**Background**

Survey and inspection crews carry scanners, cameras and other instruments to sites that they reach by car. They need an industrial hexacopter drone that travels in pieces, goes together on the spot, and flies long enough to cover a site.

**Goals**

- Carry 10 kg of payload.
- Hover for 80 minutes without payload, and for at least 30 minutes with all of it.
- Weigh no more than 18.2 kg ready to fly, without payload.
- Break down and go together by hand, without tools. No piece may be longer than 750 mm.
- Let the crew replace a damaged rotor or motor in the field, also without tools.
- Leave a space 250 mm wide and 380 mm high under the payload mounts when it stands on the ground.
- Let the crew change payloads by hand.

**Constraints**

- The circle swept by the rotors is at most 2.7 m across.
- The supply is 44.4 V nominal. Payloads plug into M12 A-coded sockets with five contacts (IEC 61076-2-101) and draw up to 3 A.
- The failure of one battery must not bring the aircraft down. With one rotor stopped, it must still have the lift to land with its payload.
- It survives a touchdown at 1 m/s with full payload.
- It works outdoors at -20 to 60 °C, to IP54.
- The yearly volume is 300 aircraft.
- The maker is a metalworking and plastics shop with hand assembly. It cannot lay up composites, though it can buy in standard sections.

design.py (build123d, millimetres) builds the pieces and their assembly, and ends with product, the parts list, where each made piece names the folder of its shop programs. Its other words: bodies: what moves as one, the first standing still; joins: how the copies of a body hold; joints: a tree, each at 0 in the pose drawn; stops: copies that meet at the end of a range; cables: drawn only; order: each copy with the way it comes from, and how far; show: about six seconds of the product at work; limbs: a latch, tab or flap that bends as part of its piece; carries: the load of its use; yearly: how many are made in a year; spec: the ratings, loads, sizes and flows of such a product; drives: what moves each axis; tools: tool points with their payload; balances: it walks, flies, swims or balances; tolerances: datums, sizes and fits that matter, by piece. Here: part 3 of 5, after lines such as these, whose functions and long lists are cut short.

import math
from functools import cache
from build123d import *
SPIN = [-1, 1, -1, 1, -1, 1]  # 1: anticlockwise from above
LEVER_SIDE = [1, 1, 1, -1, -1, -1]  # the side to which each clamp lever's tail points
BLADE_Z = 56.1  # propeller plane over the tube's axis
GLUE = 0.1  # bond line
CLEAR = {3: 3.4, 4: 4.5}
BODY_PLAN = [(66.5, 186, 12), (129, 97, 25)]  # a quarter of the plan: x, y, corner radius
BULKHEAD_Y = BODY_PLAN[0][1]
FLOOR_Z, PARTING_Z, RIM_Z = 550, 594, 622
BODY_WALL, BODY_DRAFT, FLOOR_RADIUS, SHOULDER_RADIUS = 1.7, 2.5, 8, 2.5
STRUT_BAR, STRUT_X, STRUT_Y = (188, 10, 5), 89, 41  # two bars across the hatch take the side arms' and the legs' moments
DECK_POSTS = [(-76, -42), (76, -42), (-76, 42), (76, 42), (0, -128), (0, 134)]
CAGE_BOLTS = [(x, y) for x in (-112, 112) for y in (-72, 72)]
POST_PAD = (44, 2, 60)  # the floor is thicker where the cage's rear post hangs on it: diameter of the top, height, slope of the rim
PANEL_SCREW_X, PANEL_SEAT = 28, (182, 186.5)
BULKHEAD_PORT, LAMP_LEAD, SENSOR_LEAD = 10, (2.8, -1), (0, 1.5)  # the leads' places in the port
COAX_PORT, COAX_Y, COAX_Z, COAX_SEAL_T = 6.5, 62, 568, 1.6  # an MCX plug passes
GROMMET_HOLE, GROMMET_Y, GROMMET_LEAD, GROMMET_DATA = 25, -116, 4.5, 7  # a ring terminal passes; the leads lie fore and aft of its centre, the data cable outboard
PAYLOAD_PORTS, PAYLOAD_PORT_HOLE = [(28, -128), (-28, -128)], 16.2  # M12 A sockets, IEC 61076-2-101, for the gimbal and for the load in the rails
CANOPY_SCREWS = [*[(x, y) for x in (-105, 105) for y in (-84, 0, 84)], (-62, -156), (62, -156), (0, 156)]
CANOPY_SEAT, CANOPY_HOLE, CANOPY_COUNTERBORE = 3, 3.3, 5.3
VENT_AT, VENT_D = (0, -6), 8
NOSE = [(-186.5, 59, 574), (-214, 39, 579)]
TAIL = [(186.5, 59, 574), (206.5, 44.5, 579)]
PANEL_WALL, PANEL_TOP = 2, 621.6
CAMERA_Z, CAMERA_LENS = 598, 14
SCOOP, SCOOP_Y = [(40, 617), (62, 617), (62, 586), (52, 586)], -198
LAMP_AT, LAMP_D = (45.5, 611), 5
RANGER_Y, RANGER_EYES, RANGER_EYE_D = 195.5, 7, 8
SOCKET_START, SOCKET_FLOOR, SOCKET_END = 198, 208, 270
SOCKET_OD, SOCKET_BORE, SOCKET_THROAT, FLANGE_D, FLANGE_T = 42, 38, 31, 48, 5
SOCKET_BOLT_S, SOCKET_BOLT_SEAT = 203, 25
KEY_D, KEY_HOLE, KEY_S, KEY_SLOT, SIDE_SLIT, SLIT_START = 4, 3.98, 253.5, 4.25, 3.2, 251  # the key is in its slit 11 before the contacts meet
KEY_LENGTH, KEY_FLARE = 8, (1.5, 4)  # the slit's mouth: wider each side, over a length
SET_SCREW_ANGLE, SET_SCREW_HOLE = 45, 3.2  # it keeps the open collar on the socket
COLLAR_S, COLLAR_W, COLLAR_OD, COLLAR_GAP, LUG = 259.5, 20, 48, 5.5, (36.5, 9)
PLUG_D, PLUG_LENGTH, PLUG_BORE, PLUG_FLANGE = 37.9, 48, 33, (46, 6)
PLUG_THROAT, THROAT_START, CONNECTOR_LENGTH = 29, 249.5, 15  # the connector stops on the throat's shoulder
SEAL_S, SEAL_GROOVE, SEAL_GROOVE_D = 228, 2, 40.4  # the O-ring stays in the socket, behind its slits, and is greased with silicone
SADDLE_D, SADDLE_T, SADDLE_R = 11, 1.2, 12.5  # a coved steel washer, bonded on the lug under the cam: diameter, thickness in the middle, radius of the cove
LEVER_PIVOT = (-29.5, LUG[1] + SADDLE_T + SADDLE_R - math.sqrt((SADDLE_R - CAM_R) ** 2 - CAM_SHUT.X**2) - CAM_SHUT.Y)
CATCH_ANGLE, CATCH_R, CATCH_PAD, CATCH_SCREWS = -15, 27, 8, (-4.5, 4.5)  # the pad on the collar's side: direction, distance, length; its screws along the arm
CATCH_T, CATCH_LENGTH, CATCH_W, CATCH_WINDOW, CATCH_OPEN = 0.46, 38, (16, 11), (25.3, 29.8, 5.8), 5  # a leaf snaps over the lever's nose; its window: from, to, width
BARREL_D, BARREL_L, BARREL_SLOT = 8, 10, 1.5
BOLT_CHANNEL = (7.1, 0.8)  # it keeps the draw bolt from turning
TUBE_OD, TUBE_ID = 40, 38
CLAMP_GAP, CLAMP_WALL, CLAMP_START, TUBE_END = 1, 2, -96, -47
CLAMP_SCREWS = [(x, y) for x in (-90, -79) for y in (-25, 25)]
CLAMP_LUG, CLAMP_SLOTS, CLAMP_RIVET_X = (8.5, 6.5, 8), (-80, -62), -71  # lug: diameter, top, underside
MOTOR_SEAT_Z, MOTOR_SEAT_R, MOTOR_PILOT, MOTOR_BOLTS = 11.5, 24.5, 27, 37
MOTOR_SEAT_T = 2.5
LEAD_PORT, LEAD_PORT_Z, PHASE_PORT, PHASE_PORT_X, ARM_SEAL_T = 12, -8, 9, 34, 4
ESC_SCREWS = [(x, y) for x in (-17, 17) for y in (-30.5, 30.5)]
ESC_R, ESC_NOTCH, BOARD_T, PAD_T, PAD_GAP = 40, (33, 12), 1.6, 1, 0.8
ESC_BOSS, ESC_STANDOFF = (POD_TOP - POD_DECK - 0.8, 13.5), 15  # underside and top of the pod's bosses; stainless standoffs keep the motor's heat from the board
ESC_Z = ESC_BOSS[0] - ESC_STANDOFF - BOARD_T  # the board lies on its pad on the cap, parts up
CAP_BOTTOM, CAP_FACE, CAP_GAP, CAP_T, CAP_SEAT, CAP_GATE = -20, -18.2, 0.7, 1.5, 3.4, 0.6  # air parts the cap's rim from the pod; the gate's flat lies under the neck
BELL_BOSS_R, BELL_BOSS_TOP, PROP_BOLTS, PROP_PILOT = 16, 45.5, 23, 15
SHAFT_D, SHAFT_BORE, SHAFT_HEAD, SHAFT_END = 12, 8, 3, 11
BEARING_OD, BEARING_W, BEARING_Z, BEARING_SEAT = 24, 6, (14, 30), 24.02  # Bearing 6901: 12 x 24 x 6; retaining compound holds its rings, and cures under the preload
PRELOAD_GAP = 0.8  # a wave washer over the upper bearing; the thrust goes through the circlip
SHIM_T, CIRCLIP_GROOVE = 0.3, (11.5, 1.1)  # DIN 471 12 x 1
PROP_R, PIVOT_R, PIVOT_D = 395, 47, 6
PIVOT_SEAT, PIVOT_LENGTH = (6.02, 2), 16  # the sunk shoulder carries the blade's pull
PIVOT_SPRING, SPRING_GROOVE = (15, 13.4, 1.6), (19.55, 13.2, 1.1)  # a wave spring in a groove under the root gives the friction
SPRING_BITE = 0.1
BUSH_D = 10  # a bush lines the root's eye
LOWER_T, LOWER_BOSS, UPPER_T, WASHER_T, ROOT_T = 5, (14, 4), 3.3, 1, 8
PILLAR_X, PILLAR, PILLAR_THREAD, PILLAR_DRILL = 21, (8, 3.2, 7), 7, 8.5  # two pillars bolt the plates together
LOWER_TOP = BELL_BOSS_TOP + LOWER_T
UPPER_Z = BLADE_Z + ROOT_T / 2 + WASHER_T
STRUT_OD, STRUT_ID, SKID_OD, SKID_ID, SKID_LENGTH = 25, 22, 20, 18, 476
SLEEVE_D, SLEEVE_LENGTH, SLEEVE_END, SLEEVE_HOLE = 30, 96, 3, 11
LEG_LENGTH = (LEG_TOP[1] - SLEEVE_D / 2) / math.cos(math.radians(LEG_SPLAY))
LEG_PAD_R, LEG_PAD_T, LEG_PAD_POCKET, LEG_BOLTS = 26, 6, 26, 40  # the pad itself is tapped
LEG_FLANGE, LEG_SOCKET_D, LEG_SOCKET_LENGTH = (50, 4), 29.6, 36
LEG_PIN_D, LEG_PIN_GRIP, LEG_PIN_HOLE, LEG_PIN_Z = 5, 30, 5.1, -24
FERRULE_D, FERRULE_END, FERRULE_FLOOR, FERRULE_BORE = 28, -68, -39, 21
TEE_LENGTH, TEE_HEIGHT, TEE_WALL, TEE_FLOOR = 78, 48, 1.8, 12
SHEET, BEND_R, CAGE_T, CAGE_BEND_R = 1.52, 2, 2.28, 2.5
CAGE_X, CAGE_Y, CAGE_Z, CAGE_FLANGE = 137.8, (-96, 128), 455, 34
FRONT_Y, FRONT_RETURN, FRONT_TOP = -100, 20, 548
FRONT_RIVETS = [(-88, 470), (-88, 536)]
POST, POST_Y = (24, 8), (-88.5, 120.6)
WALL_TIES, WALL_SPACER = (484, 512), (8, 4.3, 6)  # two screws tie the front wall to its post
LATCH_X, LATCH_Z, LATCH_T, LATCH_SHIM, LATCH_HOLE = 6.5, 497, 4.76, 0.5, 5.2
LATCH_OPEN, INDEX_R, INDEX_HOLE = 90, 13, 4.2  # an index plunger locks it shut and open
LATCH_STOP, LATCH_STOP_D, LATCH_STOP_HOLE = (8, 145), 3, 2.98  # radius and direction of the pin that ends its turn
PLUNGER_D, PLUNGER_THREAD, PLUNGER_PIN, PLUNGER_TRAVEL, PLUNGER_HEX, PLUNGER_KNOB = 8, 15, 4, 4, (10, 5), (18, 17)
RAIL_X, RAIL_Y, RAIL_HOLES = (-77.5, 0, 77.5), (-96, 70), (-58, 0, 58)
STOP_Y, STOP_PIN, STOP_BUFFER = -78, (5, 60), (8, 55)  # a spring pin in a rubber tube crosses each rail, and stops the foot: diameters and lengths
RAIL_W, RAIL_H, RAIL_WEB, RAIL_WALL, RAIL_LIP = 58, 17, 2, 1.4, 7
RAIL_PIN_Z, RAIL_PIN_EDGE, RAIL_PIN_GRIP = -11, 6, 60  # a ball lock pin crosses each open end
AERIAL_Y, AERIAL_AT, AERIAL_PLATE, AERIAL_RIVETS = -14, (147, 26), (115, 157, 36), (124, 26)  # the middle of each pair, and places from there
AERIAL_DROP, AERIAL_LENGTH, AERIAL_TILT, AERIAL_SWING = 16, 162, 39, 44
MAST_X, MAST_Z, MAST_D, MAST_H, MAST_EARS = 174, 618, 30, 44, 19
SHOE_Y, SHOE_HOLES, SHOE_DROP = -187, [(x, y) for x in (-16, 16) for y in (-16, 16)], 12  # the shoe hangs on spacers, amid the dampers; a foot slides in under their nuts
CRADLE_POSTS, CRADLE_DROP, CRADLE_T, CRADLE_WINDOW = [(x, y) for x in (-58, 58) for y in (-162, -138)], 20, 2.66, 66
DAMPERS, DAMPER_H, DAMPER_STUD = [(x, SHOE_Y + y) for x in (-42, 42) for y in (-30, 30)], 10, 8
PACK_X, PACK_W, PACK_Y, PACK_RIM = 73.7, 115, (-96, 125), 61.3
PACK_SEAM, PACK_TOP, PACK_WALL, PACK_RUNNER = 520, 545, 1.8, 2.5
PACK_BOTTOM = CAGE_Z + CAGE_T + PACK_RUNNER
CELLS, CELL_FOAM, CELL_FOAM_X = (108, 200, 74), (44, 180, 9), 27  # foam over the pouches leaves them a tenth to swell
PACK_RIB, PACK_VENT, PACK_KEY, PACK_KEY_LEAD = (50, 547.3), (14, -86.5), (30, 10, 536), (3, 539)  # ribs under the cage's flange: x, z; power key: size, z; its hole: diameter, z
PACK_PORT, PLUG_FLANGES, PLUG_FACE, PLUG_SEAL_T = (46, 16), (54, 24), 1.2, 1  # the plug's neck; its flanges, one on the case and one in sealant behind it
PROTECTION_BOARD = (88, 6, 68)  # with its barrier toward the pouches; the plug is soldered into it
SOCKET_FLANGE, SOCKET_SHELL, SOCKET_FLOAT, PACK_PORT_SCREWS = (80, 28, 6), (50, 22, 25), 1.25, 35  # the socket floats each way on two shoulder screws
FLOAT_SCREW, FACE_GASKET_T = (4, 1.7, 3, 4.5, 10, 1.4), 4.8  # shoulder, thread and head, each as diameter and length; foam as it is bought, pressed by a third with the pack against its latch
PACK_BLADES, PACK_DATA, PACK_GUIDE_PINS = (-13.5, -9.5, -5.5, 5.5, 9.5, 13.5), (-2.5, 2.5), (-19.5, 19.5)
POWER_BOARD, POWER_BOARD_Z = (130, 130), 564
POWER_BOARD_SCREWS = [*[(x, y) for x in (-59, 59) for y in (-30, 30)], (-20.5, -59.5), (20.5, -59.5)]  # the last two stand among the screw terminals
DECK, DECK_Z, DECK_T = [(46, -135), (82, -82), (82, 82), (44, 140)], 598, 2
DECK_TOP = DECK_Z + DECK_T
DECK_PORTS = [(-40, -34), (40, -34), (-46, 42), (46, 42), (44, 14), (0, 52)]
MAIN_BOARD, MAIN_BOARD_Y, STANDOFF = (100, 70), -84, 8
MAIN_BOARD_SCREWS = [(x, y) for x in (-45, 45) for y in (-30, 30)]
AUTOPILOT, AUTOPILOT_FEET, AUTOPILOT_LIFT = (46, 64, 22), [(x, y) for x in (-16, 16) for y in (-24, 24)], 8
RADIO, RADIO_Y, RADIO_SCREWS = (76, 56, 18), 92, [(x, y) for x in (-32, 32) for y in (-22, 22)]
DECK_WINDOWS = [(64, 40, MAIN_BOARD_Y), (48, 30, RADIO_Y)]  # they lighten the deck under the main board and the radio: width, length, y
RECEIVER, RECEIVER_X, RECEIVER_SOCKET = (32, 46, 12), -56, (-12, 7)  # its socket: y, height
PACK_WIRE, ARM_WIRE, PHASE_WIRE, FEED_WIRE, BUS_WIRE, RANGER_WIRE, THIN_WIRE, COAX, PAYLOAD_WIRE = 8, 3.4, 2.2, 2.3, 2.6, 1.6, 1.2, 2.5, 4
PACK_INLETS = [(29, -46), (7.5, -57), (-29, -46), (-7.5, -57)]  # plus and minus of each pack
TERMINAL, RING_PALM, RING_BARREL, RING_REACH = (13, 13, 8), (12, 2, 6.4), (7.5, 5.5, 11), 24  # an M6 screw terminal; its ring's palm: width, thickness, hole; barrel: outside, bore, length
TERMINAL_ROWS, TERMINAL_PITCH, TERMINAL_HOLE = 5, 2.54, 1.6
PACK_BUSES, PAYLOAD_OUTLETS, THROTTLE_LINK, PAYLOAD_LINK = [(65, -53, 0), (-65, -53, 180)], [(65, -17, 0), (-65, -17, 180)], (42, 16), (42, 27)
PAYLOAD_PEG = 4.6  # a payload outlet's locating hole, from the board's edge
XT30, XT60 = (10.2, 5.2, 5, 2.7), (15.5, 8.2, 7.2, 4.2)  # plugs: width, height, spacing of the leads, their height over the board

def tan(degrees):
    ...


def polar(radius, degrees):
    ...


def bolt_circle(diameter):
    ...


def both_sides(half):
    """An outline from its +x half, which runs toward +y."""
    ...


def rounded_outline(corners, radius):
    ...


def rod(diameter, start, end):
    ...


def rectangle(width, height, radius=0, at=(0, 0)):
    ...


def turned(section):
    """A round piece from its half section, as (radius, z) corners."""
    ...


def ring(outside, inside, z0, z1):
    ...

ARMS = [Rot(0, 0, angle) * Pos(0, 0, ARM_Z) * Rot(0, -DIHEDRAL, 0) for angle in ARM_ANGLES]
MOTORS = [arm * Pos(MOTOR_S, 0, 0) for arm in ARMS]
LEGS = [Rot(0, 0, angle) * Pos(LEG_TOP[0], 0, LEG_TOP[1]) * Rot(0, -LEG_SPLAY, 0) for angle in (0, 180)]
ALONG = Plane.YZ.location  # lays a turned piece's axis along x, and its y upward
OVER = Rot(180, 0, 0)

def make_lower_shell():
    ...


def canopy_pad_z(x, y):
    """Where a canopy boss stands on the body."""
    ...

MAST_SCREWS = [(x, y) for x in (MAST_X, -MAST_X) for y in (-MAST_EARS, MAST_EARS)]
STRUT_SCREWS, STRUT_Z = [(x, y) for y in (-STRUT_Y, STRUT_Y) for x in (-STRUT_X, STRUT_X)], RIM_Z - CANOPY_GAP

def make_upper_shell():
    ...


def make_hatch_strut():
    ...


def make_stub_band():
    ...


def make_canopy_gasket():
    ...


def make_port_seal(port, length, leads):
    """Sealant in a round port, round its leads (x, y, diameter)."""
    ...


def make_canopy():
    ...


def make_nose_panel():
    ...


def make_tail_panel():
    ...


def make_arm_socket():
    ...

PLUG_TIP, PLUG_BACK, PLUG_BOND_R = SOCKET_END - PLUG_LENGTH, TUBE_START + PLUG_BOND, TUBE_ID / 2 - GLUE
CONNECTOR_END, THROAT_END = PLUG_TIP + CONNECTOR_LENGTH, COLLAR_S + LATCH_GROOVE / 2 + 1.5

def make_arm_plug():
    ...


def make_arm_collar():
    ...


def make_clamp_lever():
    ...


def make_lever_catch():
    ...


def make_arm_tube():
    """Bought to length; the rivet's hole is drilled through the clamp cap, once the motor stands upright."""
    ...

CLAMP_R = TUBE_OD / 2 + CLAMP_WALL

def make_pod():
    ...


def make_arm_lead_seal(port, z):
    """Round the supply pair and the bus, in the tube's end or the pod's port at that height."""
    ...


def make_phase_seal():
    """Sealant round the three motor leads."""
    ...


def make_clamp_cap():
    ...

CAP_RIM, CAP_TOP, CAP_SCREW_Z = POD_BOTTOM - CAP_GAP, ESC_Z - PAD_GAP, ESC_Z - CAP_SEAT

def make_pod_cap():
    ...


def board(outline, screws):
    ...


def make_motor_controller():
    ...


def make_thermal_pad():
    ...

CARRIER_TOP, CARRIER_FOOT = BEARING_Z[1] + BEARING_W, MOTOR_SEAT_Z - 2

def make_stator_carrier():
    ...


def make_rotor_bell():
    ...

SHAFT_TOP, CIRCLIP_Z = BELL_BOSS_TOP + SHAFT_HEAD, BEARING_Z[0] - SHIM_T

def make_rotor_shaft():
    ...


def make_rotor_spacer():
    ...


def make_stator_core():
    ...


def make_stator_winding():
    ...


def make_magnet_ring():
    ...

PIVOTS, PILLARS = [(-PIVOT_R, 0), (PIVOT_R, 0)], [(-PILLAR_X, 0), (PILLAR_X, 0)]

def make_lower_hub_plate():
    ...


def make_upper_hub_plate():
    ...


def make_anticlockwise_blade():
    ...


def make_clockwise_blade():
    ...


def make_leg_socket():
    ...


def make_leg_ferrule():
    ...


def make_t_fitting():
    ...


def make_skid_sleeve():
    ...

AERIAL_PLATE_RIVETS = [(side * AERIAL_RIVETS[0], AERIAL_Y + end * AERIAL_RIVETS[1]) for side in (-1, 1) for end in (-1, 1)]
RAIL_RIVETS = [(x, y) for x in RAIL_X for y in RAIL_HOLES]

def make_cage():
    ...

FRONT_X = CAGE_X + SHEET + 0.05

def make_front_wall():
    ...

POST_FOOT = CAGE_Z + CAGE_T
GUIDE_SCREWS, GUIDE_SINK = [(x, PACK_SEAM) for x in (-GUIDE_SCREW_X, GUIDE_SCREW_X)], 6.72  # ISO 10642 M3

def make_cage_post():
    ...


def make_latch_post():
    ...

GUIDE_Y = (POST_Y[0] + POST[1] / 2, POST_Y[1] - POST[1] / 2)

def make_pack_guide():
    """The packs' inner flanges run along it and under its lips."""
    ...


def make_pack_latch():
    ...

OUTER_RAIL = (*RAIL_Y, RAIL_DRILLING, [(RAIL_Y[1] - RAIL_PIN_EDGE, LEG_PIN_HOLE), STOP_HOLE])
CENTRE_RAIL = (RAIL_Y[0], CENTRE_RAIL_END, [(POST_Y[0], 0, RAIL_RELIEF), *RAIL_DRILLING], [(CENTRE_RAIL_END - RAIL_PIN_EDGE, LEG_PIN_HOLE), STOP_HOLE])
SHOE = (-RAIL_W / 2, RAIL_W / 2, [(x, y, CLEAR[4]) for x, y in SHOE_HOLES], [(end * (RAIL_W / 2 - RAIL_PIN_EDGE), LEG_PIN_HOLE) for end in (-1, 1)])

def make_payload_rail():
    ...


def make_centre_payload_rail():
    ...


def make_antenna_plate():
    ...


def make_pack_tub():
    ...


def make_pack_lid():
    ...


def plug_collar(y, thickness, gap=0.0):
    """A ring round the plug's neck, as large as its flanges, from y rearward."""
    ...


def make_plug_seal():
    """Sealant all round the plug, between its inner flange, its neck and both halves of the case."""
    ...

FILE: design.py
# ---- Deck and boards


def deck_outline():
    with BuildSketch() as outline:
        add(rounded_outline(both_sides(DECK), 10))
        with Locations(*DECK_PORTS):
            SlotOverall(26, 14, mode=Mode.SUBTRACT)
        for width, length, y in DECK_WINDOWS:
            add(rectangle(width, length, 8, at=(0, y)), mode=Mode.SUBTRACT)
        with Locations(*DECK_POSTS, *[(x, y + MAIN_BOARD_Y) for x, y in MAIN_BOARD_SCREWS], *[(x, y + RADIO_Y) for x, y in RADIO_SCREWS]):
            Circle(CLEAR[3] / 2, mode=Mode.SUBTRACT)
    return outline.sketch


def make_deck():
    with BuildPart() as deck:
        extrude(deck_outline(), amount=DECK_T)
    return deck.part


def make_power_board():
    pegs = [(x - math.copysign(PAYLOAD_PEG, x), y) for x, y, _ in PAYLOAD_OUTLETS]
    with BuildPart() as plate:
        add(board(rectangle(*POWER_BOARD, 4), POWER_BOARD_SCREWS + pegs))
        with Locations(*PACK_INLETS), GridLocations(TERMINAL_PITCH, TERMINAL_PITCH, TERMINAL_ROWS, TERMINAL_ROWS):
            Cylinder(TERMINAL_HOLE / 2, 3 * BOARD_T, mode=Mode.SUBTRACT)
    return plate.part


def make_main_board():
    return board(rectangle(*MAIN_BOARD, 3), MAIN_BOARD_SCREWS)


# ---- Bought parts

# Screw heads: diameter, height, key
HEADS = {"ISO4762": {2.5: (4.5, 2.5, 2), 3: (5.5, 3, 2.5), 4: (7, 4, 3)}, "ISO7380": {3: (5.7, 1.65, 2), 4: (7.6, 2.2, 2.5), 6: (10.5, 3.3, 4)}, "TAPPING": {2.9: (5.5, 2.4, 2)}}


def make_screw(standard, d, length):
    head, height, key = HEADS[standard][d]
    crown = [(head / 2, height - 0.3), (head / 2 - 0.3, height)] if standard == "ISO4762" else [(head / 2, 0.2 * height), (0.41 * head, 0.7 * height), (0.27 * head, height)]
    point = (0.3, 0.8 * d) if standard == "TAPPING" else (0.38 * d, 0.12 * d)
    with BuildPart() as screw:
        add(turned([(0, -length), (point[0], -length), (d / 2, point[1] - length), (d / 2, 0), (head / 2, 0), *crown, (0, height)]))
        with BuildSketch(Plane.XY.offset(height)):
            RegularPolygon(key / 2, 6, major_radius=False)
        extrude(amount=-0.55 * height, mode=Mode.SUBTRACT)
    return screw.part


def make_shoulder_screw(d, length, thread, thread_length, head, height):
    with BuildPart() as screw:
        add(turned([(0, -thread_length), (thread / 2, -thread_length), (thread / 2, 0), (d / 2 - 0.01, 0), (d / 2 - 0.01, length), (head / 2, length), (head / 2, length + height - 0.5),
                    (head / 2 - 0.5, length + height), (0, length + height)]))
        with BuildSketch(Plane.XY.offset(length + height)):
            RegularPolygon(d / 4, 6, major_radius=False)
        extrude(amount=-min(2.4, height + 0.4), mode=Mode.SUBTRACT)
    return screw.part


def make_set_screw():
    with BuildPart() as screw:
        add(turned([(0, -4), (1.15, -4), (1.5, -3.65), (1.5, 0), (0, 0)]))
        with BuildSketch():
            RegularPolygon(0.75, 6, major_radius=False)
        extrude(amount=-1.5, mode=Mode.SUBTRACT)
    return screw.part


def make_hexagon(flats, bore, height):
    """A nut, a standoff or a bolt's head, with its flats across x."""
    r, edge = 0.59 * flats, 0.08 * flats
    with BuildPart() as nut:
        add(turned([(bore / 2, 0), (r - edge, 0), (r, edge), (r, height - edge), (r - edge, height), (bore / 2, height)]))
        with BuildSketch():
            RegularPolygon(flats / 2, 6, major_radius=False, rotation=30)
        extrude(amount=height, mode=Mode.INTERSECT)
    return nut.part


def make_draw_bolt():
    with BuildPart() as bolt:
        add(make_hexagon(7, 0, 2.8))
        add(turned([(0, -30), (1.55, -30), (2, -29.5), (2, 0), (0, 0)]))
    return bolt.part


def make_blind_rivet(d, grip):
    head = 1.05 * d
    return turned([(0, -grip - d), (0.54 * d, -grip - d), (0.72 * d, -grip - 0.4 * d), (d / 2, -grip), (d / 2, 0), (head, 0), (head, 0.14 * d), (0.65 * head, 0.33 * d), (0.3 * d, 0.4 * d), (0.3 * d, 0.1 * d), (0, 0.1 * d)])


def make_o_ring(bore, cord):
    with BuildPart() as seal:
        Torus((bore + cord) / 2, cord / 2)
    return seal.part


def make_wave_spring():
    outside, bore, length = PIVOT_SPRING
    return ring(outside, bore, -SPRING_BITE, length + SPRING_BITE)


def make_saddle_washer():
    with BuildPart() as washer:
        add(ring(SADDLE_D, CLEAR[4], 0, SADDLE_R))
        with Locations((0, 0, SADDLE_T + SADDLE_R)):
            Cylinder(SADDLE_R, 2 * SADDLE_D, rotation=(90, 0, 0), mode=Mode.SUBTRACT)
    return washer.part


def make_male_standoff():
    with BuildPart() as standoff:
        add(make_hexagon(5.5, 0, ESC_STANDOFF))
        add(turned([(0, -6), (1.15, -6), (1.5, -5.65), (1.5, 0), (0, 0)]))
        add(rod(3, (0, 0, ESC_STANDOFF), (0, 0, ESC_STANDOFF - 6)), mode=Mode.SUBTRACT)
    return standoff.part


def make_spring_pin():
    """About its middle, with its slot toward -y."""
    d, length = STOP_PIN
    with BuildPart() as pin:
        Cylinder(d / 2, length)
        chamfer(pin.edges().filter_by(GeomType.CIRCLE), 0.5)
        Cylinder(d / 2 - 1, length, mode=Mode.SUBTRACT)
        with Locations((0, -d / 2)):
            Box(0.6, d, length, mode=Mode.SUBTRACT)
    return pin.part


def make_power_terminal():
    """Its 25 pins, which are soldered through the board, are left out"""
    with BuildPart() as terminal:
        add(case(TERMINAL, 0, 0.4))
        Cylinder(3, 2 * TERMINAL[2], mode=Mode.SUBTRACT)
    return terminal.part


def make_ring_terminal():
    """The lead leaves along +x."""
    (width, thick, hole), (outside, bore, length) = RING_PALM, RING_BARREL
    with BuildPart() as lug:
        with BuildSketch():
            Circle(width / 2)
            add(rectangle(width / 2 + 0.1, width, at=(width / 4 + 0.05, 0)))
            Circle(hole / 2, mode=Mode.SUBTRACT)
        extrude(amount=thick)
        for x, size in ((width / 2, (width, thick, 0.4)), (RING_REACH - length, (outside, outside, outside / 2 - 0.02))):
            with BuildSketch(Plane.YZ.offset(x)):
                add(rectangle(*size, at=(0, size[1] / 2)))
        loft()
        with Locations(Pos(0, 0, outside / 2) * ALONG):
            add(ring(outside, bore, RING_REACH - length, RING_REACH))
    return lug.part


def make_circlip():
    groove = CIRCLIP_GROOVE[0] / 2
    with BuildPart() as clip:
        with BuildSketch():
            with Locations((0, 0.35)):
                Circle(groove + 1.45)
            add(rectangle(10, 5.5, 1.2, at=(0, -groove + 0.2)))
            Circle(groove, mode=Mode.SUBTRACT)
            add(rectangle(3.3, 8, at=(0, -groove)), mode=Mode.SUBTRACT)
        extrude(amount=1)
    return clip.part


def make_barrel_nut():
    with BuildPart() as barrel:
        Cylinder(BARREL_D / 2, BARREL_L, align=(Align.CENTER, Align.CENTER, Align.MAX))
        chamfer(barrel.edges().filter_by(GeomType.CIRCLE), 0.5)
        with Locations(Location((0, 0, -BARREL_L / 2), (0, 90, 0))):  # the cross thread
            Cylinder(2, 2 * BARREL_D, mode=Mode.SUBTRACT)
        Box(2 * BARREL_D, BARREL_SLOT, 2 * BARREL_SLOT, mode=Mode.SUBTRACT)  # the slot shows which way the thread runs
    return barrel.part


ARM_CONTACTS = [(-7, 0, 4), (7, 0, 4), *[(x, y, 1.5) for x in (-2.5, 2.5) for y in (-8, 8)]]  # x, y, diameter: the supply; CAN, throttle and its return
SUPPLY_REACH, SIGNAL_REACH = 8, 2.5  # the signal pins meet last: an arm that isn't home doesn't answer, and the flight controller won't arm
CODE_POST, CODE_ANGLE = (4, 12, 12), {-1: 45, 1: 135}  # diameter, radius, length; its direction by the rotor's hand

def make_arm_receptacle(spin):
    """Its code post stands 4 ahead of the contacts and stops an arm of the other hand; a notch in its tail sits on the socket's screw."""
    (d, radius, length), tail = CODE_POST, SOCKET_BOLT_S - 2
    with BuildPart() as insert:
        add(rod(SOCKET_BORE - GLUE, (0, 0, SOCKET_FLOOR), (0, 0, PLUG_TIP - 0.5)))
        add(ring(SOCKET_THROAT - GLUE, SOCKET_THROAT - 4, tail, SOCKET_FLOOR))
        with Locations((0, -SOCKET_THROAT / 2, tail)):
            Box(4.2, 8, 8.4, mode=Mode.SUBTRACT)
        add([rod(pin, (x, y, PLUG_TIP - 1), (x, y, PLUG_TIP + (SUPPLY_REACH if y == 0 else SIGNAL_REACH))) for x, y, pin in ARM_CONTACTS])
        with Locations((*polar(radius, CODE_ANGLE[spin]), PLUG_TIP)):
            add(turned([(0, -1), (d / 2, -1), (d / 2, length - 1), (d / 2 - 0.6, length), (0, length)]))
    return insert.part


def make_arm_connector(spin):
    """A notch in its tail sits on the key pin."""
    (d, radius, length), tail = CODE_POST, KEY_S + KEY_D / 2
    with BuildPart() as insert:
        add(rod(PLUG_BORE - GLUE, (0, 0, PLUG_TIP + 0.5), (0, 0, CONNECTOR_END)))
        add(ring(PLUG_BORE - GLUE, PLUG_THROAT - 3, CONNECTOR_END, THROAT_START))
        add(ring(PLUG_THROAT - GLUE, PLUG_THROAT - 3, THROAT_START, tail))
        with Locations((0, -PLUG_THROAT / 2, tail)):
            Box(KEY_D + 0.1, 8, 2 * KEY_D + 0.6, mode=Mode.SUBTRACT)
        for x, y, pin, depth in [*[(*contact, 9) for contact in ARM_CONTACTS], (*polar(radius, CODE_ANGLE[spin]), d, length + 0.5)]:
            add(rod(pin + 0.4, (x, y, PLUG_TIP), (x, y, PLUG_TIP + depth)), mode=Mode.SUBTRACT)
    return insert.part


def make_lock_pin(across, grip):
    """For a piece so wide, about its middle. Two balls behind its tip, 5.6 across, lock it until the button is pressed; they are left out"""
    seat = across / 2
    r, tip = LEG_PIN_D / 2, seat - grip - 6
    return turned([(0, tip), (r - 0.5, tip), (r, tip + 1), (r, seat), (4.5, seat), (4.5, seat + 6), (6.5, seat + 8), (6.5, seat + 10), (2.5, seat + 10), (2.5, seat + 13), (0, seat + 13)])


def make_plunger_body():
    flats, height = PLUNGER_HEX
    with BuildPart() as body:
        Cylinder(PLUNGER_D / 2, PLUNGER_THREAD, align=(Align.CENTER, Align.CENTER, Align.MAX))
        chamfer(body.edges().group_by(Axis.Z)[0], 0.6)
        with BuildSketch():
            RegularPolygon(flats / 2, 6, major_radius=False)
        extrude(amount=height)
        Cylinder(PLUNGER_PIN / 2 + 0.03, 4 * PLUNGER_THREAD, mode=Mode.SUBTRACT)
    return body.part


def make_plunger_pin():
    low, r, height, reach = PLUNGER_HEX[1] + 0.3, PLUNGER_KNOB[0] / 2, PLUNGER_KNOB[1], PLUNGER_THREAD + PLUNGER_TRAVEL
    with BuildPart() as plunger:
        with Locations((0, 0, -reach)):
            Cylinder(PLUNGER_PIN / 2, reach + low + 1, align=(Align.CENTER, Align.CENTER, Align.MIN))
        chamfer(plunger.edges().group_by(Axis.Z)[0], 0.08 * PLUNGER_PIN)
        with BuildSketch(Plane.XZ):
            with BuildLine():
                neck = Spline((0.62 * r, low), (0.94 * r, low + 0.55 * height), tangents=((-0.1, 1), (1, 0.9)))
                rim = ThreePointArc(neck @ 1, (r, low + 0.65 * height), (0.93 * r, low + 0.76 * height))
                crown = Spline(rim @ 1, (0, low + height), tangents=((-0.6, 0.5), (-1, 0)))
                Polyline(crown @ 1, (0, low), neck @ 0)
            make_face()
        revolve(axis=Axis.Z)
    return plunger.part


def make_sunk_screw(length):
    """ISO 10642 M3."""
    with BuildPart() as screw:
        add(turned([(0, -length), (1.15, -length), (1.5, 0.35 - length), (1.5, 1.5 - GUIDE_SINK / 2), (GUIDE_SINK / 2, 0), (0, 0)]))
        with BuildSketch():
            RegularPolygon(1, 6, major_radius=False)
        extrude(amount=-1.2, mode=Mode.SUBTRACT)
    return screw.part


def make_payload_socket():
    """M12 A, five contacts: its flange seals on z = 0, and the plug comes from +z."""
    with BuildPart() as socket:
        add(turned([(0, -9), (8, -9), (8, -3), (10, -3), (10, 0), (8, 0), (8, 9.6), (7.6, 10), (6, 10), (6, 1), (4.2, 1), (4.2, 9.5), (0, 9.5)]))
        with Locations(*[(x, y, 9.5) for x, y in [(0, 0), *bolt_circle(5.5)]]):
            Cylinder(0.55, 16, mode=Mode.SUBTRACT)
    return socket.part


def make_gnss_antenna():
    with BuildPart() as mast:
        with BuildSketch():
            Circle(MAST_D / 2 + 1)
            SlotOverall(2 * MAST_EARS + 9, 11, rotation=90)
            with Locations((0, -MAST_EARS), (0, MAST_EARS)):
                Circle(1.6, mode=Mode.SUBTRACT)
        extrude(amount=2.5)
        add(turned([(0, 0), (MAST_D / 2, 0), (MAST_D / 2, 9), (MAST_D / 2 - 0.8, 9.5), (MAST_D / 2, 10), (MAST_D / 2 - 0.5, MAST_H - 1.5), (MAST_D / 2 - 2, MAST_H), (0, MAST_H)]))
    return mast.part


def make_paddle_antenna():
    """Socket, knuckle and paddle, which leans toward +x."""
    with BuildPart() as antenna:
        add(turned([(0, -AERIAL_DROP), (5.5, -AERIAL_DROP), (5.5, 0), (3, 0), (3, 7), (0, 7)]))
        with Locations(Pos(0, 0, -AERIAL_DROP) * Rot(0, -AERIAL_TILT, 0)):
            Cylinder(6.5, 12, rotation=(90, 0, 0))
            add(rod(10, (0, 0, 0), (0, 0, -24)))
        with BuildSketch(Plane(Pos(0, 0, -AERIAL_DROP) * Rot(0, -AERIAL_TILT, 0) * Pos(0, 0, -22))):
            RectangleRounded(19, 12, 4.5)
        extrude(amount=22 - AERIAL_LENGTH)
        fillet(antenna.faces().sort_by(Axis.Z)[0].edges(), 2)
    return antenna.part


def make_damper():
    half = DAMPER_H / 2
    return turned([(0, -DAMPER_H - DAMPER_STUD), (2, -DAMPER_H - DAMPER_STUD), (2, -DAMPER_H), (5, -DAMPER_H), (5, 1.5 - DAMPER_H), (4.2, -half), (5, -1.5), (5, 0), (2, 0), (2, DAMPER_STUD), (0, DAMPER_STUD)])


def make_grommet():
    """Its membrane is pierced by a pack's two leads and its data cable."""
    r = GROMMET_HOLE / 2
    with BuildPart() as grommet:
        add(turned([(0, -2), (r + 2.5, -2), (r + 2.5, 0), (r, 0), (r, BODY_WALL), (r + 2.5, BODY_WALL), (r + 2.5, BODY_WALL + 2), (r - 2, BODY_WALL + 2), (r - 2, 0), (0, 0)]))
        with Locations((0, -GROMMET_LEAD), (0, GROMMET_LEAD)):
            Cylinder(PACK_WIRE / 2, 10, mode=Mode.SUBTRACT)
        with Locations((GROMMET_DATA, 0)):
            Cylinder(RANGER_WIRE / 2, 10, mode=Mode.SUBTRACT)
    return grommet.part


VENT_Z = 663.2  # the roof's skin at the vent


def make_vent():
    r = VENT_D / 2
    return turned([(2, -5), (r, -5), (r, 0), (r + 1, 0), (r + 1, 0.6), (r, 1), (0, 1), (0, 0), (2, 0)])


def case(size, radius=3, edge=1.0):
    with BuildPart() as box:
        extrude(rectangle(*size[:2], radius), amount=size[2])
        chamfer(box.edges().group_by(Axis.Z)[-1], edge)
    return box.part


def make_camera():
    with BuildPart() as camera:
        add(case((19, 19, 15), 2, 0.5).mirror(Plane.XY))
        add(turned([(0, 0), (CAMERA_LENS / 2, 0), (CAMERA_LENS / 2, 3.5), (CAMERA_LENS / 2 - 2, 3.5), (CAMERA_LENS / 2 - 2.5, 2.5), (0, 3.2)]))
    return camera.part


def make_lamp():
    with BuildPart() as lamp:
        add(turned([(0, 0), (2.9, 0), (2.9, 1), (LAMP_D / 2, 1), (LAMP_D / 2, 4.5), (0, 4.5)]))
        fillet(lamp.edges().group_by(Axis.Z)[-1], 1.5)
    return lamp.part


def make_rangefinder():
    with BuildPart() as ranger:
        add(case((32, 12, 11), 2, 0.5))
        add([rod(RANGER_EYE_D - 1.6, (x, 0, -1.5), (x, 0, 1)) for x in (-RANGER_EYES, RANGER_EYES)])
    return ranger.part


def make_flight_controller():
    with BuildPart() as unit:
        add(case(AUTOPILOT, 4, 2))
        with Locations(*[(x, end * AUTOPILOT[1] / 2, 8) for x in (-13, 0, 13) for end in (-1, 1)]):  # keyed sockets
            Box(10, 6, 4.5, mode=Mode.SUBTRACT)
        with Locations((AUTOPILOT[0] / 2, THROTTLE_LINK[1], 8)):  # the motor outputs
            Box(6, 13, 4.5, mode=Mode.SUBTRACT)
        with Locations((AUTOPILOT[0] / 2, 0, 8)):  # the second CAN port
            Box(6, 8, 4.5, mode=Mode.SUBTRACT)
    return unit.part


def make_gnss_receiver():
    with BuildPart() as unit:
        add(case(RECEIVER))
        with Locations((RECEIVER[0] / 2, *RECEIVER_SOCKET)):  # a keyed socket for 5 V and CAN
            Box(6, 8, 4.5, mode=Mode.SUBTRACT)
    return unit.part


def make_radio():
    with BuildPart() as unit:
        add(case(RADIO))
        with Locations(*[(x, 0, RADIO[2]) for x in (-33, -29, -25, 25, 29, 33)]):  # cooling grooves
            Box(2, RADIO[1], 8, mode=Mode.SUBTRACT)
        with Locations(*RADIO_SCREWS):
            Cylinder(1.5, 16, mode=Mode.SUBTRACT)
        add([rod(6, (side * (RADIO[0] / 2 - 1), y, 8), (side * (RADIO[0] / 2 + 6), y, 8)) for side in (-1, 1) for y in (-12, 8)])
    return unit.part


def make_radio_fan():
    with BuildPart() as fan:
        extrude(rectangle(40, 40, 3), amount=10)
        add(ring(38, 18, 1.5, 10), mode=Mode.SUBTRACT)
        with PolarLocations(13.5, 7):
            add(Pos(0, 0, 5.5) * Rot(40, 0, 0) * Solid.make_box(10.2, 9, 0.8, Plane((-5.8, -4.5, -0.4))))
    return fan.part


SOCKET_Y = FRONT_Y + SHEET - FLOAT_SCREW[1]  # the pack pushes the socket's flange forward, onto its screws' heads
PLUG_Y, BOARD_Y = PACK_Y[0] - PLUG_FACE, PACK_Y[1] - 4 - CELLS[1] - PROTECTION_BOARD[1]


def make_pack_socket():
    """Blade contacts on the cage's front wall, in (x, z, -y); two taper pins centre it on the plug before they touch."""
    face = SOCKET_Y - PLUG_Y + 0.2
    with BuildPart() as socket:
        add([case(SOCKET_FLANGE), case(SOCKET_SHELL)])
        extrude(rectangle(*PACK_PORT), amount=face)
        with Locations(*[(x, 0, face) for x in PACK_BLADES]):
            Box(1.2, 10, 6.5, align=(Align.CENTER, Align.CENTER, Align.MAX))
        with Locations(*[(0, y, face) for y in PACK_DATA]):
            Box(0.8, 2.5, 4.5, align=(Align.CENTER, Align.CENTER, Align.MAX))
        with Locations(*[(x, 0, face) for x in PACK_GUIDE_PINS]):
            add(turned([(0, -11), (0.4, -11), (2, -7), (2, 0), (0, 0)]))
        with Locations((-PACK_PORT_SCREWS, 0), (PACK_PORT_SCREWS, 0)):
            Cylinder(1.5, 2 * SOCKET_FLANGE[2], mode=Mode.SUBTRACT)
    return socket.part


def make_pack_plug():
    """In (x, z, -y) from its face. Its outer flange bears on the case; its tails, which go into the protection board, are left out"""
    with BuildPart() as plug:
        extrude(rectangle(*PACK_PORT), amount=PLUG_Y - BOARD_Y)
        for z in (0, -PLUG_FACE - PACK_WALL - PLUG_SEAL_T):
            extrude(Pos(0, 0, z) * rectangle(*PLUG_FLANGES, 3), amount=-PLUG_FACE)
        with Locations(*[(x, 0) for x in PACK_BLADES]):
            Box(1.8, 11, 16, mode=Mode.SUBTRACT)
        with Locations(*[(0, y) for y in PACK_DATA]):
            Box(1.4, 3.3, 12, mode=Mode.SUBTRACT)
        with Locations(*[(x, 0) for x in PACK_GUIDE_PINS]):
            add(turned([(0, -11.3), (2.15, -11.3), (2.15, -0.8), (2.95, 0), (0, 0)]), mode=Mode.SUBTRACT)
    return plug.part


def make_lead_plug(size, wire):
    """What stands out of the socket, along x: a keyed sheath round both leads."""
    width, height, spacing, _ = size
    half, top = width / 2, height / 2
    with BuildPart() as plug:
        with BuildSketch(Plane.YZ.offset(0.1)):
            Polygon((-half, -top), (half - 1, -top), (half, 1 - top), (half, top - 1), (half - 1, top), (-half, top), align=None)
            with Locations((-spacing / 2, 0), (spacing / 2, 0)):
                Circle(wire / 2, mode=Mode.SUBTRACT)
        extrude(amount=max(8, spacing))
    return plug.part


def make_cell_stack():
    with BuildPart() as stack:
        add(case(CELLS, 4, 1.5))
        chamfer(stack.edges().group_by(Axis.Z)[0], 1.5)
        with BuildSketch(Plane.XZ):  # seams between the twelve pouches
            with Locations(*[(side * CELLS[0] / 2, CELLS[2] * k / 12) for side in (-1, 1) for k in range(1, 12)]):
                Rectangle(2, 0.8)
        extrude(amount=CELLS[1], both=True, mode=Mode.SUBTRACT)
        with Locations((0, -CELLS[1] / 2, CELLS[2] - 1)):
            Box(*PROTECTION_BOARD, align=(Align.CENTER, Align.MAX, Align.MAX))
    return stack.part


# ---- Places

COLLARS = [arm * Plane((COLLAR_S, 0, 0), x_dir=(0, side, 0), z_dir=(side, 0, 0)).location for arm, side in zip(ARMS, LEVER_SIDE)]
HUBS = [motor * Rot(0, 0, 90) for motor in MOTORS]
ROOTS = [[hub * Rot(0, 0, turn) * Pos(PIVOT_R, 0, 0) for turn in (0, 180)] for hub in HUBS]
ALL_ROOTS = [root for pair in ROOTS for root in pair]
TEES = [leg * Pos(0, 0, -LEG_LENGTH) for leg in LEGS]
PACKS = [Pos(x, 0, 0) for x in (PACK_X, -PACK_X)]
FORWARD, REARWARD = Plane.XZ.location, Rot(-90, 0, 0)  # they lay z along -y and +y
AERIALS = [Pos(side * AERIAL_AT[0], AERIAL_Y + end * AERIAL_AT[1], CAGE_Z - SHEET) * Rot(0, 0, 90 - side * (90 - end * AERIAL_SWING)) for side in (1, -1) for end in (-1, 1)]
LATCH_AT = Pos(LATCH_X, POST_Y[1] + POST[1] / 2, LATCH_Z) * REARWARD
PLUNGER_AT = LATCH_AT * Pos(0, -INDEX_R, LATCH_SHIM + PLUNGER_THREAD)
CATCHES = [place * Rot(0, 0, CATCH_ANGLE) * Pos(CATCH_R, 0, 0) * ALONG for place in COLLARS]
CRADLE_TOP = FLOOR_Z - CRADLE_DROP
GIMBAL_Z = CRADLE_TOP + DAMPER_H
SHOE_Z = GIMBAL_Z - SHOE_DROP
MAIN_BOARD_Z, POWER_TOP = DECK_TOP + STANDOFF, POWER_BOARD_Z + BOARD_T
MAIN_POSTS = [(x, y + MAIN_BOARD_Y) for x, y in MAIN_BOARD_SCREWS]
LAMPS = [Pos(x, SCOOP_Y + PANEL_WALL + 1, LAMP_AT[1]) * FORWARD for x in (-LAMP_AT[0], LAMP_AT[0])] + [Pos(0, TAIL[1][0] - PANEL_WALL - 1, LAMP_AT[1]) * REARWARD]
TAIL_SLOPE = (TAIL[1][2] - TAIL[0][2]) / (TAIL[1][0] - TAIL[0][0])
RANGER_AT = Pos(0, RANGER_Y, TAIL[0][2] + PANEL_WALL + TAIL_SLOPE * (RANGER_Y - TAIL[0][0])) * Rot(math.degrees(math.atan(TAIL_SLOPE)), 0, 0)
COAX_X = BODY_PLAN[1][0] - (PARTING_Z - COAX_Z) * tan(BODY_DRAFT) - (BODY_WALL + COAX_SEAL_T) / 2
COAX_SEALS = [Pos(side * COAX_X, y, COAX_Z) * Rot(0, 90 * side, 0) for side in (-1, 1) for y in (-COAX_Y, COAX_Y)] + [Pos(x, 0, MAST_Z - 1 - COAX_SEAL_T) for x in (MAST_X, -MAST_X)]
CELLS_AT = Pos(0, PACK_Y[1] - 4 - CELLS[1] / 2, PACK_BOTTOM + PACK_WALL)
PACK_KEY_AT = Pos(0, PACK_Y[1] - (PACK_KEY[2] - PACK_SEAM) * tan(1), PACK_KEY[2]) * Rot(-89, 0, 0)
RAIL_PINS = [*[Pos(x, pins[0][0], CAGE_Z + RAIL_PIN_Z) * Rot(0, math.copysign(90, x), 0) for x, (*_, pins) in zip(RAIL_X, (OUTER_RAIL, CENTRE_RAIL, OUTER_RAIL))],
             *[Pos(x, SHOE_Y, SHOE_Z + RAIL_PIN_Z) * FORWARD for x, _ in SHOE[3]]]
RAIL_STOPS = [Pos(x, STOP_Y, CAGE_Z + RAIL_PIN_Z) * Rot(0, 90, 0) for x in RAIL_X]
RINGS = [Pos(x, y, POWER_TOP + TERMINAL[2]) * Rot(0, 0, -90) for x, y in PACK_INLETS]

if __name__ == "__main__":
    tube, plug, socket, collar, lever = make_arm_tube(), make_arm_plug(), make_arm_socket(), make_arm_collar(), make_clamp_lever()
    receptacles, connectors = ({spin: make(spin) for spin in CODE_ANGLE} for make in (make_arm_receptacle, make_arm_connector))
    band, barrel, key, arm_seal = make_stub_band(), make_barrel_nut(), rod(KEY_D, (0, 0, 0), (0, 0, KEY_LENGTH)), make_o_ring(37.5, 1.5)
    pod, clamp_cap, pod_cap, pod_seal, controller, pad = make_pod(), make_clamp_cap(), make_pod_cap(), make_o_ring(80, 2), make_motor_controller(), make_thermal_pad()
    tube_seal, lead_seal, phase_seal, coax_seal = make_arm_lead_seal(TUBE_ID, 0), make_arm_lead_seal(LEAD_PORT, LEAD_PORT_Z), make_phase_seal(), make_port_seal(COAX_PORT, COAX_SEAL_T, [(0, 0, COAX)])
    nose_seal = make_port_seal(BULKHEAD_PORT, BODY_WALL, [(*SENSOR_LEAD, BUS_WIRE), *[(hand * LAMP_LEAD[0], LAMP_LEAD[1], THIN_WIRE) for hand in (1, -1)]])
    tail_seal = make_port_seal(BULKHEAD_PORT, BODY_WALL, [(*SENSOR_LEAD, RANGER_WIRE), (*LAMP_LEAD, THIN_WIRE)])
    carrier, core, winding, magnets, bell, shaft, spacer = make_stator_carrier(), make_stator_core(), make_stator_winding(), make_magnet_ring(), make_rotor_bell(), make_rotor_shaft(), make_rotor_spacer()
    outer_ring, inner_ring, shim, circlip = ring(BEARING_OD, 16.2, 0, BEARING_W), ring(15.8, SHAFT_D, 0, BEARING_W), ring(16, SHAFT_D + 0.1, 0, SHIM_T), make_circlip()
    lower_plate, upper_plate, right_blade, left_blade = make_lower_hub_plate(), make_upper_hub_plate(), make_anticlockwise_blade(), make_clockwise_blade()
    pivot, blade_washer, wave_spring = make_shoulder_screw(PIVOT_D, PIVOT_LENGTH, 5, 6, 10, 4.5), ring(20, 6.2, 0, WASHER_T), make_wave_spring()
    bush, pillar, preload_washer = ring(BUSH_D, PIVOT_D + 0.02, -ROOT_T / 2, ROOT_T / 2), ring(*PILLAR[:2], 0, PILLAR[2]), ring(15.8, SHAFT_D + 0.2, 0, PRELOAD_GAP)
    leg_socket, ferrule, lock_pin, tee, sleeve = make_leg_socket(), make_leg_ferrule(), make_lock_pin(LEG_SOCKET_D, LEG_PIN_GRIP), make_t_fitting(), make_skid_sleeve()
    strut, skid = ring(STRUT_OD, STRUT_ID, TEE_FLOOR - LEG_LENGTH, FERRULE_FLOOR), ring(SKID_OD, SKID_ID, SLEEVE_END - SKID_LENGTH / 2, SKID_LENGTH / 2 - SLEEVE_END)
    payload_rail, antenna_plate, paddle, mast, damper, grommet, lamp = make_payload_rail(), make_antenna_plate(), make_paddle_antenna(), make_gnss_antenna(), make_damper(), make_grommet(), make_lamp()
    feed_plug, arm_lead_plug, terminal, ring_terminal, set_screw = make_lead_plug(XT30, FEED_WIRE), make_lead_plug(XT60, ARM_WIRE), make_power_terminal(), make_ring_terminal(), make_set_screw()
    catch, saddle_washer, male_standoff, stop_pin = make_lever_catch(), make_saddle_washer(), make_male_standoff(), make_spring_pin()
    stop_buffer, cradle_spacer, shoe_spacer = ring(STOP_BUFFER[0], STOP_PIN[0], -STOP_BUFFER[1] / 2, STOP_BUFFER[1] / 2), ring(*WALL_SPACER[:2], 0, CRADLE_DROP), ring(*WALL_SPACER[:2], 0, SHOE_DROP)
    plug_seal, face_gasket, float_screw = make_plug_seal(), plug_collar((SOCKET_Y + PLUG_Y - FACE_GASKET_T) / 2, FACE_GASKET_T, 0.1), make_shoulder_screw(*FLOAT_SCREW)
    tub, lid, cells, pack_plug, pack_socket = make_pack_tub(), make_pack_lid(), make_cell_stack(), make_pack_plug(), make_pack_socket()
    cell_foam, power_key, vent = extrude(rectangle(*CELL_FOAM[:2]), CELL_FOAM[2]), case((*PACK_KEY[:2], 0.8), 2, 0.2), make_vent()
    hatch_strut, wall_spacer, sunk_screw, rail_pin = make_hatch_strut(), ring(*WALL_SPACER[:2], 0, WALL_SPACER[2]), make_sunk_screw(16), make_lock_pin(RAIL_W, RAIL_PIN_GRIP)
    payload_socket, socket_nut = make_payload_socket(), make_hexagon(19, 16, 3)
    cap_3x10, cap_3x12, cap_25x8, draw_bolt = make_screw("ISO4762", 3, 10), make_screw("ISO4762", 3, 12), make_screw("ISO4762", 2.5, 8), make_draw_bolt()
    button_3x5, button_3x8, button_3x18 = (make_screw("ISO7380", 3, length) for length in (5, 8, 18))
    button_4x8, button_4x10, button_4x12, button_4x14, button_4x22, button_4x30 = (make_screw("ISO7380", 4, length) for length in (8, 10, 12, 14, 22, 30))
    tapping, button_6x8 = make_screw("TAPPING", 2.9, 13), make_screw("ISO7380", 6, 8)
    lock_nut, thin_nut, standoff = make_hexagon(7, 4, 5), make_hexagon(10, 6, 3), make_hexagon(5.5, 3, STANDOFF)
    tube_rivet, wall_rivet, plate_rivet = make_blind_rivet(3.2, CLAMP_R - TUBE_ID / 2 + 0.1), make_blind_rivet(3.2, CAGE_T + SHEET + 0.05), make_blind_rivet(4, CAGE_T + SHEET)
    rail_rivet, soft_foot = make_blind_rivet(4, CAGE_T + RAIL_WEB), rod(10, (0, 0, 0), (0, 0, AUTOPILOT_LIFT))

    assembly = Compound(children=[
        make_lower_shell(),  # Lower shell-1
        make_upper_shell(),  # Upper shell-1
        make_canopy(),  # Canopy-1
        make_canopy_gasket(),  # Canopy gasket-1
        make_nose_panel(),  # Nose panel-1
        make_tail_panel(),  # Tail panel-1
        Pos(*VENT_AT, VENT_Z) * vent,  # Vent-1
        *[Pos(x, y, canopy_pad_z(x, y) + CANOPY_SEAT) * cap_25x8 for x, y in CANOPY_SCREWS],  # Canopy screw
        *[Pos(0, y, STRUT_Z) * hatch_strut for y in (-STRUT_Y, STRUT_Y)],  # Hatch strut
        *[Pos(x, y, STRUT_Z + STRUT_BAR[2]) * button_4x12 for x, y in STRUT_SCREWS],  # Strut screw, thread lock
        *[Pos(x, end * PANEL_SEAT[0], PARTING_Z) * Rot(90 * end, 0, 0) * tapping for end in (-1, 1) for x in (-PANEL_SCREW_X, PANEL_SCREW_X)],  # Panel screw
        *[Pos(x, GROMMET_Y, FLOOR_Z) * Rot(0, 0, turn) * grommet for x, turn in ((-PACK_X, 180), (PACK_X, 0))],  # Grommet
        *[Pos(x, y, FLOOR_Z + BODY_WALL) * OVER * payload_socket for x, y in PAYLOAD_PORTS],  # Payload socket
        *[Pos(x, y, FLOOR_Z) * OVER * socket_nut for x, y in PAYLOAD_PORTS],  # Payload socket nut
        Pos(0, BODY_WALL - BULKHEAD_Y, PARTING_Z) * FORWARD * nose_seal,  # Nose seal-1
        Pos(0, BULKHEAD_Y, PARTING_Z) * FORWARD * tail_seal,  # Tail seal-1
        *[place * coax_seal for place in COAX_SEALS],  # Coax seal
        Pos(0, NOSE[1][0] + PANEL_WALL, CAMERA_Z) * FORWARD * make_camera(),  # Camera-1
        *[place * lamp for place in LAMPS],  # Lamp
        RANGER_AT * make_rangefinder(),  # Rangefinder-1
        *[Pos(x, 0, MAST_Z) * mast for x in (MAST_X, -MAST_X)],  # GNSS antenna
        *[Pos(x, y, MAST_Z + 2.5) * button_3x8 for x, y in MAST_SCREWS],  # Mast screw, nylon patch

        *[arm * ALONG * band for arm in ARMS],  # Stub band
        *[arm * ALONG * socket for arm in ARMS],  # Arm socket
        *[arm * ALONG * receptacles[spin] for arm, spin in zip(ARMS, SPIN) if spin < 0],  # Arm receptacle CW
        *[arm * ALONG * receptacles[spin] for arm, spin in zip(ARMS, SPIN) if spin > 0],  # Arm receptacle CCW
        *[arm * ALONG * Pos(0, 0, SEAL_S) * arm_seal for arm in ARMS],  # Arm O-ring
        *[arm * Pos(SOCKET_BOLT_S, 0, -SOCKET_BOLT_SEAT) * OVER * button_4x12 for arm in ARMS],  # Socket screw, thread lock
        *[place * collar for place in COLLARS],  # Arm collar
        *[place * Rot(0, 0, SET_SCREW_ANGLE) * Pos(COLLAR_OD / 2 - 0.2, 0, 0) * ALONG * set_screw for place in COLLARS],  # Collar screw, thread lock
        *[place * Pos(LEVER_PIVOT[0], LUG[1]) * REARWARD * saddle_washer for place in COLLARS],  # Saddle washer
        *[place * lever for place in COLLARS],  # Clamp lever
        *[place * catch for place in CATCHES],  # Lever catch
        *[place * Pos(0, y, CATCH_T) * button_3x5 for place in CATCHES for y in CATCH_SCREWS],  # Catch screw, thread lock
        *[place * Pos(*LEVER_PIVOT, BARREL_L / 2) * Rot(0, 0, 90) * barrel for place in COLLARS],  # Barrel nut
        *[place * Pos(LEVER_PIVOT[0], BOLT_CHANNEL[1] - LUG[1]) * FORWARD * draw_bolt for place in COLLARS],  # Draw bolt

        *[arm * ALONG * tube for arm in ARMS],  # Arm tube
        *[arm * ALONG * plug for arm in ARMS],  # Arm plug
        *[arm * ALONG * connectors[spin] for arm, spin in zip(ARMS, SPIN) if spin < 0],  # Arm connector CW
        *[arm * ALONG * connectors[spin] for arm, spin in zip(ARMS, SPIN) if spin > 0],  # Arm connector CCW
        *[arm * Pos(KEY_S, 0, 0.4 - SOCKET_OD / 2) * key for arm in ARMS],  # Key pin
        *[motor * pod for motor in MOTORS],  # Pod
        *[motor * clamp_cap for motor in MOTORS],  # Clamp cap

        *[motor * Pos(x, y, CLAMP_LUG[1]) * cap_3x12 for motor in MOTORS for x, y in CLAMP_SCREWS],  # Clamp screw, thread lock
        *[motor * Pos(CLAMP_RIVET_X, 0, CLAMP_R) * tube_rivet for motor in MOTORS],  # Tube rivet
        *[motor * Pos(x, y, ESC_BOSS[0]) * OVER * male_standoff for motor in MOTORS for x, y in ESC_SCREWS],  # Controller standoff, thread lock
        *[motor * Pos(0, 0, ESC_Z - (PAD_T + PAD_GAP) / 2) * pad for motor in MOTORS],  # Thermal pad
        *[motor * Pos(0, 0, ESC_Z) * controller for motor in MOTORS],  # Motor controller
        *[motor * pod_cap for motor in MOTORS],  # Pod cap
        *[motor * Pos(0, 0, CAP_FACE + 1) * pod_seal for motor in MOTORS],  # Pod O-ring
        *[motor * Pos(TUBE_END - 0.3 - ARM_SEAL_T, 0, 0) * ALONG * tube_seal for motor in MOTORS],  # Tube seal
        *[motor * Pos(TUBE_END, 0, LEAD_PORT_Z) * ALONG * lead_seal for motor in MOTORS],  # Lead seal
        *[motor * phase_seal for motor in MOTORS],  # Phase seal
        *[motor * Pos(x, y, CAP_SCREW_Z) * OVER * cap_3x10 for motor in MOTORS for x, y in ESC_SCREWS],  # Cap screw, thread lock

        *[motor * carrier for motor in MOTORS],  # Stator carrier
        *[motor * Pos(x, y, MOTOR_SEAT_Z - MOTOR_SEAT_T) * OVER * button_4x8 for motor in MOTORS for x, y in bolt_circle(MOTOR_BOLTS)],  # Motor screw, thread lock
        *[motor * core for motor in MOTORS],  # Stator core
        *[motor * winding for motor in MOTORS],  # Stator winding
        *[motor * Pos(0, 0, z) * outer_ring for motor in MOTORS for z in BEARING_Z],  # Bearing outer ring
        *[motor * Pos(0, 0, z) * inner_ring for motor in MOTORS for z in BEARING_Z],  # Bearing inner ring
        *[motor * bell for motor in MOTORS],  # Rotor bell
        *[motor * magnets for motor in MOTORS],  # Rotor magnet ring
        *[motor * shaft for motor in MOTORS],  # Rotor shaft
        *[motor * spacer for motor in MOTORS],  # Rotor spacer
        *[motor * Pos(0, 0, CARRIER_TOP) * preload_washer for motor in MOTORS],  # Preload spring
        *[motor * Pos(0, 0, CIRCLIP_Z) * shim for motor in MOTORS],  # Shim
        *[motor * Pos(0, 0, CIRCLIP_Z - CIRCLIP_GROOVE[1]) * circlip for motor in MOTORS],  # Circlip

        *[hub * Pos(0, 0, BELL_BOSS_TOP) * lower_plate for hub in HUBS],  # Lower hub plate
        *[hub * Pos(x, y, LOWER_TOP) * cap_3x10 for hub in HUBS for x, y in bolt_circle(PROP_BOLTS)],  # Hub screw, thread lock
        *[hub * Pos(0, 0, UPPER_Z) * upper_plate for hub in HUBS],  # Upper hub plate
        *[hub * Pos(x, y, LOWER_TOP) * pillar for hub in HUBS for x, y in PILLARS],  # Hub pillar
        *[hub * Pos(x, y, BELL_BOSS_TOP) * OVER * button_3x18 for hub in HUBS for x, y in PILLARS],  # Pillar screw, thread lock
        *[root * Pos(0, 0, BLADE_Z) * left_blade for pair, spin in zip(ROOTS, SPIN) if spin < 0 for root in pair],  # Propeller blade CW
        *[root * Pos(0, 0, BLADE_Z) * right_blade for pair, spin in zip(ROOTS, SPIN) if spin > 0 for root in pair],  # Propeller blade CCW
        *[root * Pos(0, 0, BLADE_Z) * bush for root in ALL_ROOTS],  # Blade bush
        *[root * Pos(0, 0, z) * blade_washer for root in ALL_ROOTS for z in (BLADE_Z - ROOT_T / 2 - WASHER_T, UPPER_Z - WASHER_T)],  # Pivot washer
        *[root * Pos(0, 0, LOWER_TOP - SPRING_GROOVE[2]) * wave_spring for root in ALL_ROOTS],  # Pivot spring
        *[root * Pos(0, 0, LOWER_TOP - PIVOT_SEAT[1]) * pivot for root in ALL_ROOTS],  # Pivot screw, thread lock

        *[leg * leg_socket for leg in LEGS],  # Leg socket
        *[leg * Pos(x, y, -LEG_FLANGE[1]) * OVER * button_4x10 for leg in LEGS for x, y in bolt_circle(LEG_BOLTS)],  # Leg screw, thread lock
        *[leg * Pos(0, 0, LEG_PIN_Z) * Rot(-90 * side, 0, 0) * lock_pin for leg, side in zip(LEGS, (1, -1))],  # Lock pin
        *[leg * ferrule for leg in LEGS],  # Leg ferrule
        *[leg * strut for leg in LEGS],  # Leg strut
        *[place * tee for place in TEES],  # T-fitting
        *[place * FORWARD * skid for place in TEES],  # Skid tube
        *[place * way * Pos(0, 0, SKID_LENGTH / 2 - SLEEVE_LENGTH) * sleeve for place in TEES for way in (FORWARD, REARWARD)],  # Skid sleeve

        make_cage(),  # Cage-1
        make_front_wall(),  # Front wall-1
        *[Pos(side * FRONT_X, y, z) * Rot(0, 90 * side, 0) * wall_rivet for side in (1, -1) for y, z in FRONT_RIVETS],  # Wall rivet
        *[Pos(x, y, FLOOR_Z - CAGE_T) * OVER * button_4x8 for x, y in CAGE_BOLTS],  # Cage screw, thread lock
        Pos(0, POST_Y[0], POST_FOOT) * make_cage_post(),  # Cage post-1
        Pos(0, POST_Y[1], POST_FOOT) * make_latch_post(),  # Latch post-1
        make_pack_guide(),  # Pack guide-1
        *[Pos(x, y, z) * face * sunk_screw for y, face in ((GUIDE_Y[0] - POST[1], FORWARD), (GUIDE_Y[1] + POST[1], REARWARD)) for x, z in GUIDE_SCREWS],  # Guide screw
        *[Pos(0, FRONT_Y + SHEET, z) * REARWARD * wall_spacer for z in WALL_TIES],  # Wall spacer
        *[Pos(0, FRONT_Y, z) * FORWARD * button_4x14 for z in WALL_TIES],  # Wall screw, thread lock
        *[Pos(0, y, CAGE_Z) * OVER * button_4x10 for y in POST_Y],  # Post screw, thread lock
        *[Pos(0, y, FLOOR_Z + BODY_WALL + rise) * button_4x10 for y, rise in zip(POST_Y, (0, POST_PAD[1]))],  # Post screw, thread lock
        LATCH_AT * ring(10, 5.2, 0, LATCH_SHIM),  # Latch washer-1
        LATCH_AT * Pos(0, 0, LATCH_SHIM) * make_pack_latch(),  # Pack latch-1
        LATCH_AT * Pos(0, 0, LATCH_SHIM + LATCH_T) * ring(10, 5.3, 0, 0.5),  # Latch spring-1
        LATCH_AT * make_shoulder_screw(5, 6, 4, 8, 9, 4),  # Latch screw, thread lock-1
        LATCH_AT * Pos(*polar(*LATCH_STOP), -5) * rod(LATCH_STOP_D, (0, 0, 0), (0, 0, 10)),  # Latch stop pin-1
        PLUNGER_AT * make_plunger_body(),  # Plunger body-1
        PLUNGER_AT * make_plunger_pin(),  # Plunger pin-1
        PLUNGER_AT * Pos(0, 0, LATCH_T - PLUNGER_THREAD) * Rot(0, 0, 30) * make_hexagon(13, PLUNGER_D, 4),  # Plunger nut-1
        *[Pos(x, 0, CAGE_Z) * Rot(0, 0, 90) * payload_rail for x in RAIL_X[::2]],  # Payload rail
        Pos(RAIL_X[1], 0, CAGE_Z) * Rot(0, 0, 90) * make_centre_payload_rail(),  # Centre payload rail-1
        *[place * rail_pin for place in RAIL_PINS],  # Payload lock pin
        *[place * stop_pin for place in RAIL_STOPS],  # Payload stop pin
        *[place * stop_buffer for place in RAIL_STOPS],  # Payload buffer
        *[Pos(x, y, CAGE_Z + CAGE_T) * rail_rivet for x, y in RAIL_RIVETS],  # Rail rivet
        *[Pos(0, AERIAL_Y, CAGE_Z - SHEET) * Rot(0, 0, turn) * antenna_plate for turn in (0, 180)],  # Antenna plate
        *[Pos(x, y, CAGE_Z + CAGE_T) * plate_rivet for x, y in AERIAL_PLATE_RIVETS],  # Plate rivet
        *[place * paddle for place in AERIALS],  # Paddle antenna
        *[place * Pos(0, 0, SHEET) * thin_nut for place in AERIALS],  # Antenna nut, thread lock
        *[pack * Pos(0, SOCKET_Y, PACK_SEAM) * FORWARD * pack_socket for pack in PACKS],  # Pack socket
        *[pack * face_gasket for pack in PACKS],  # Socket gasket
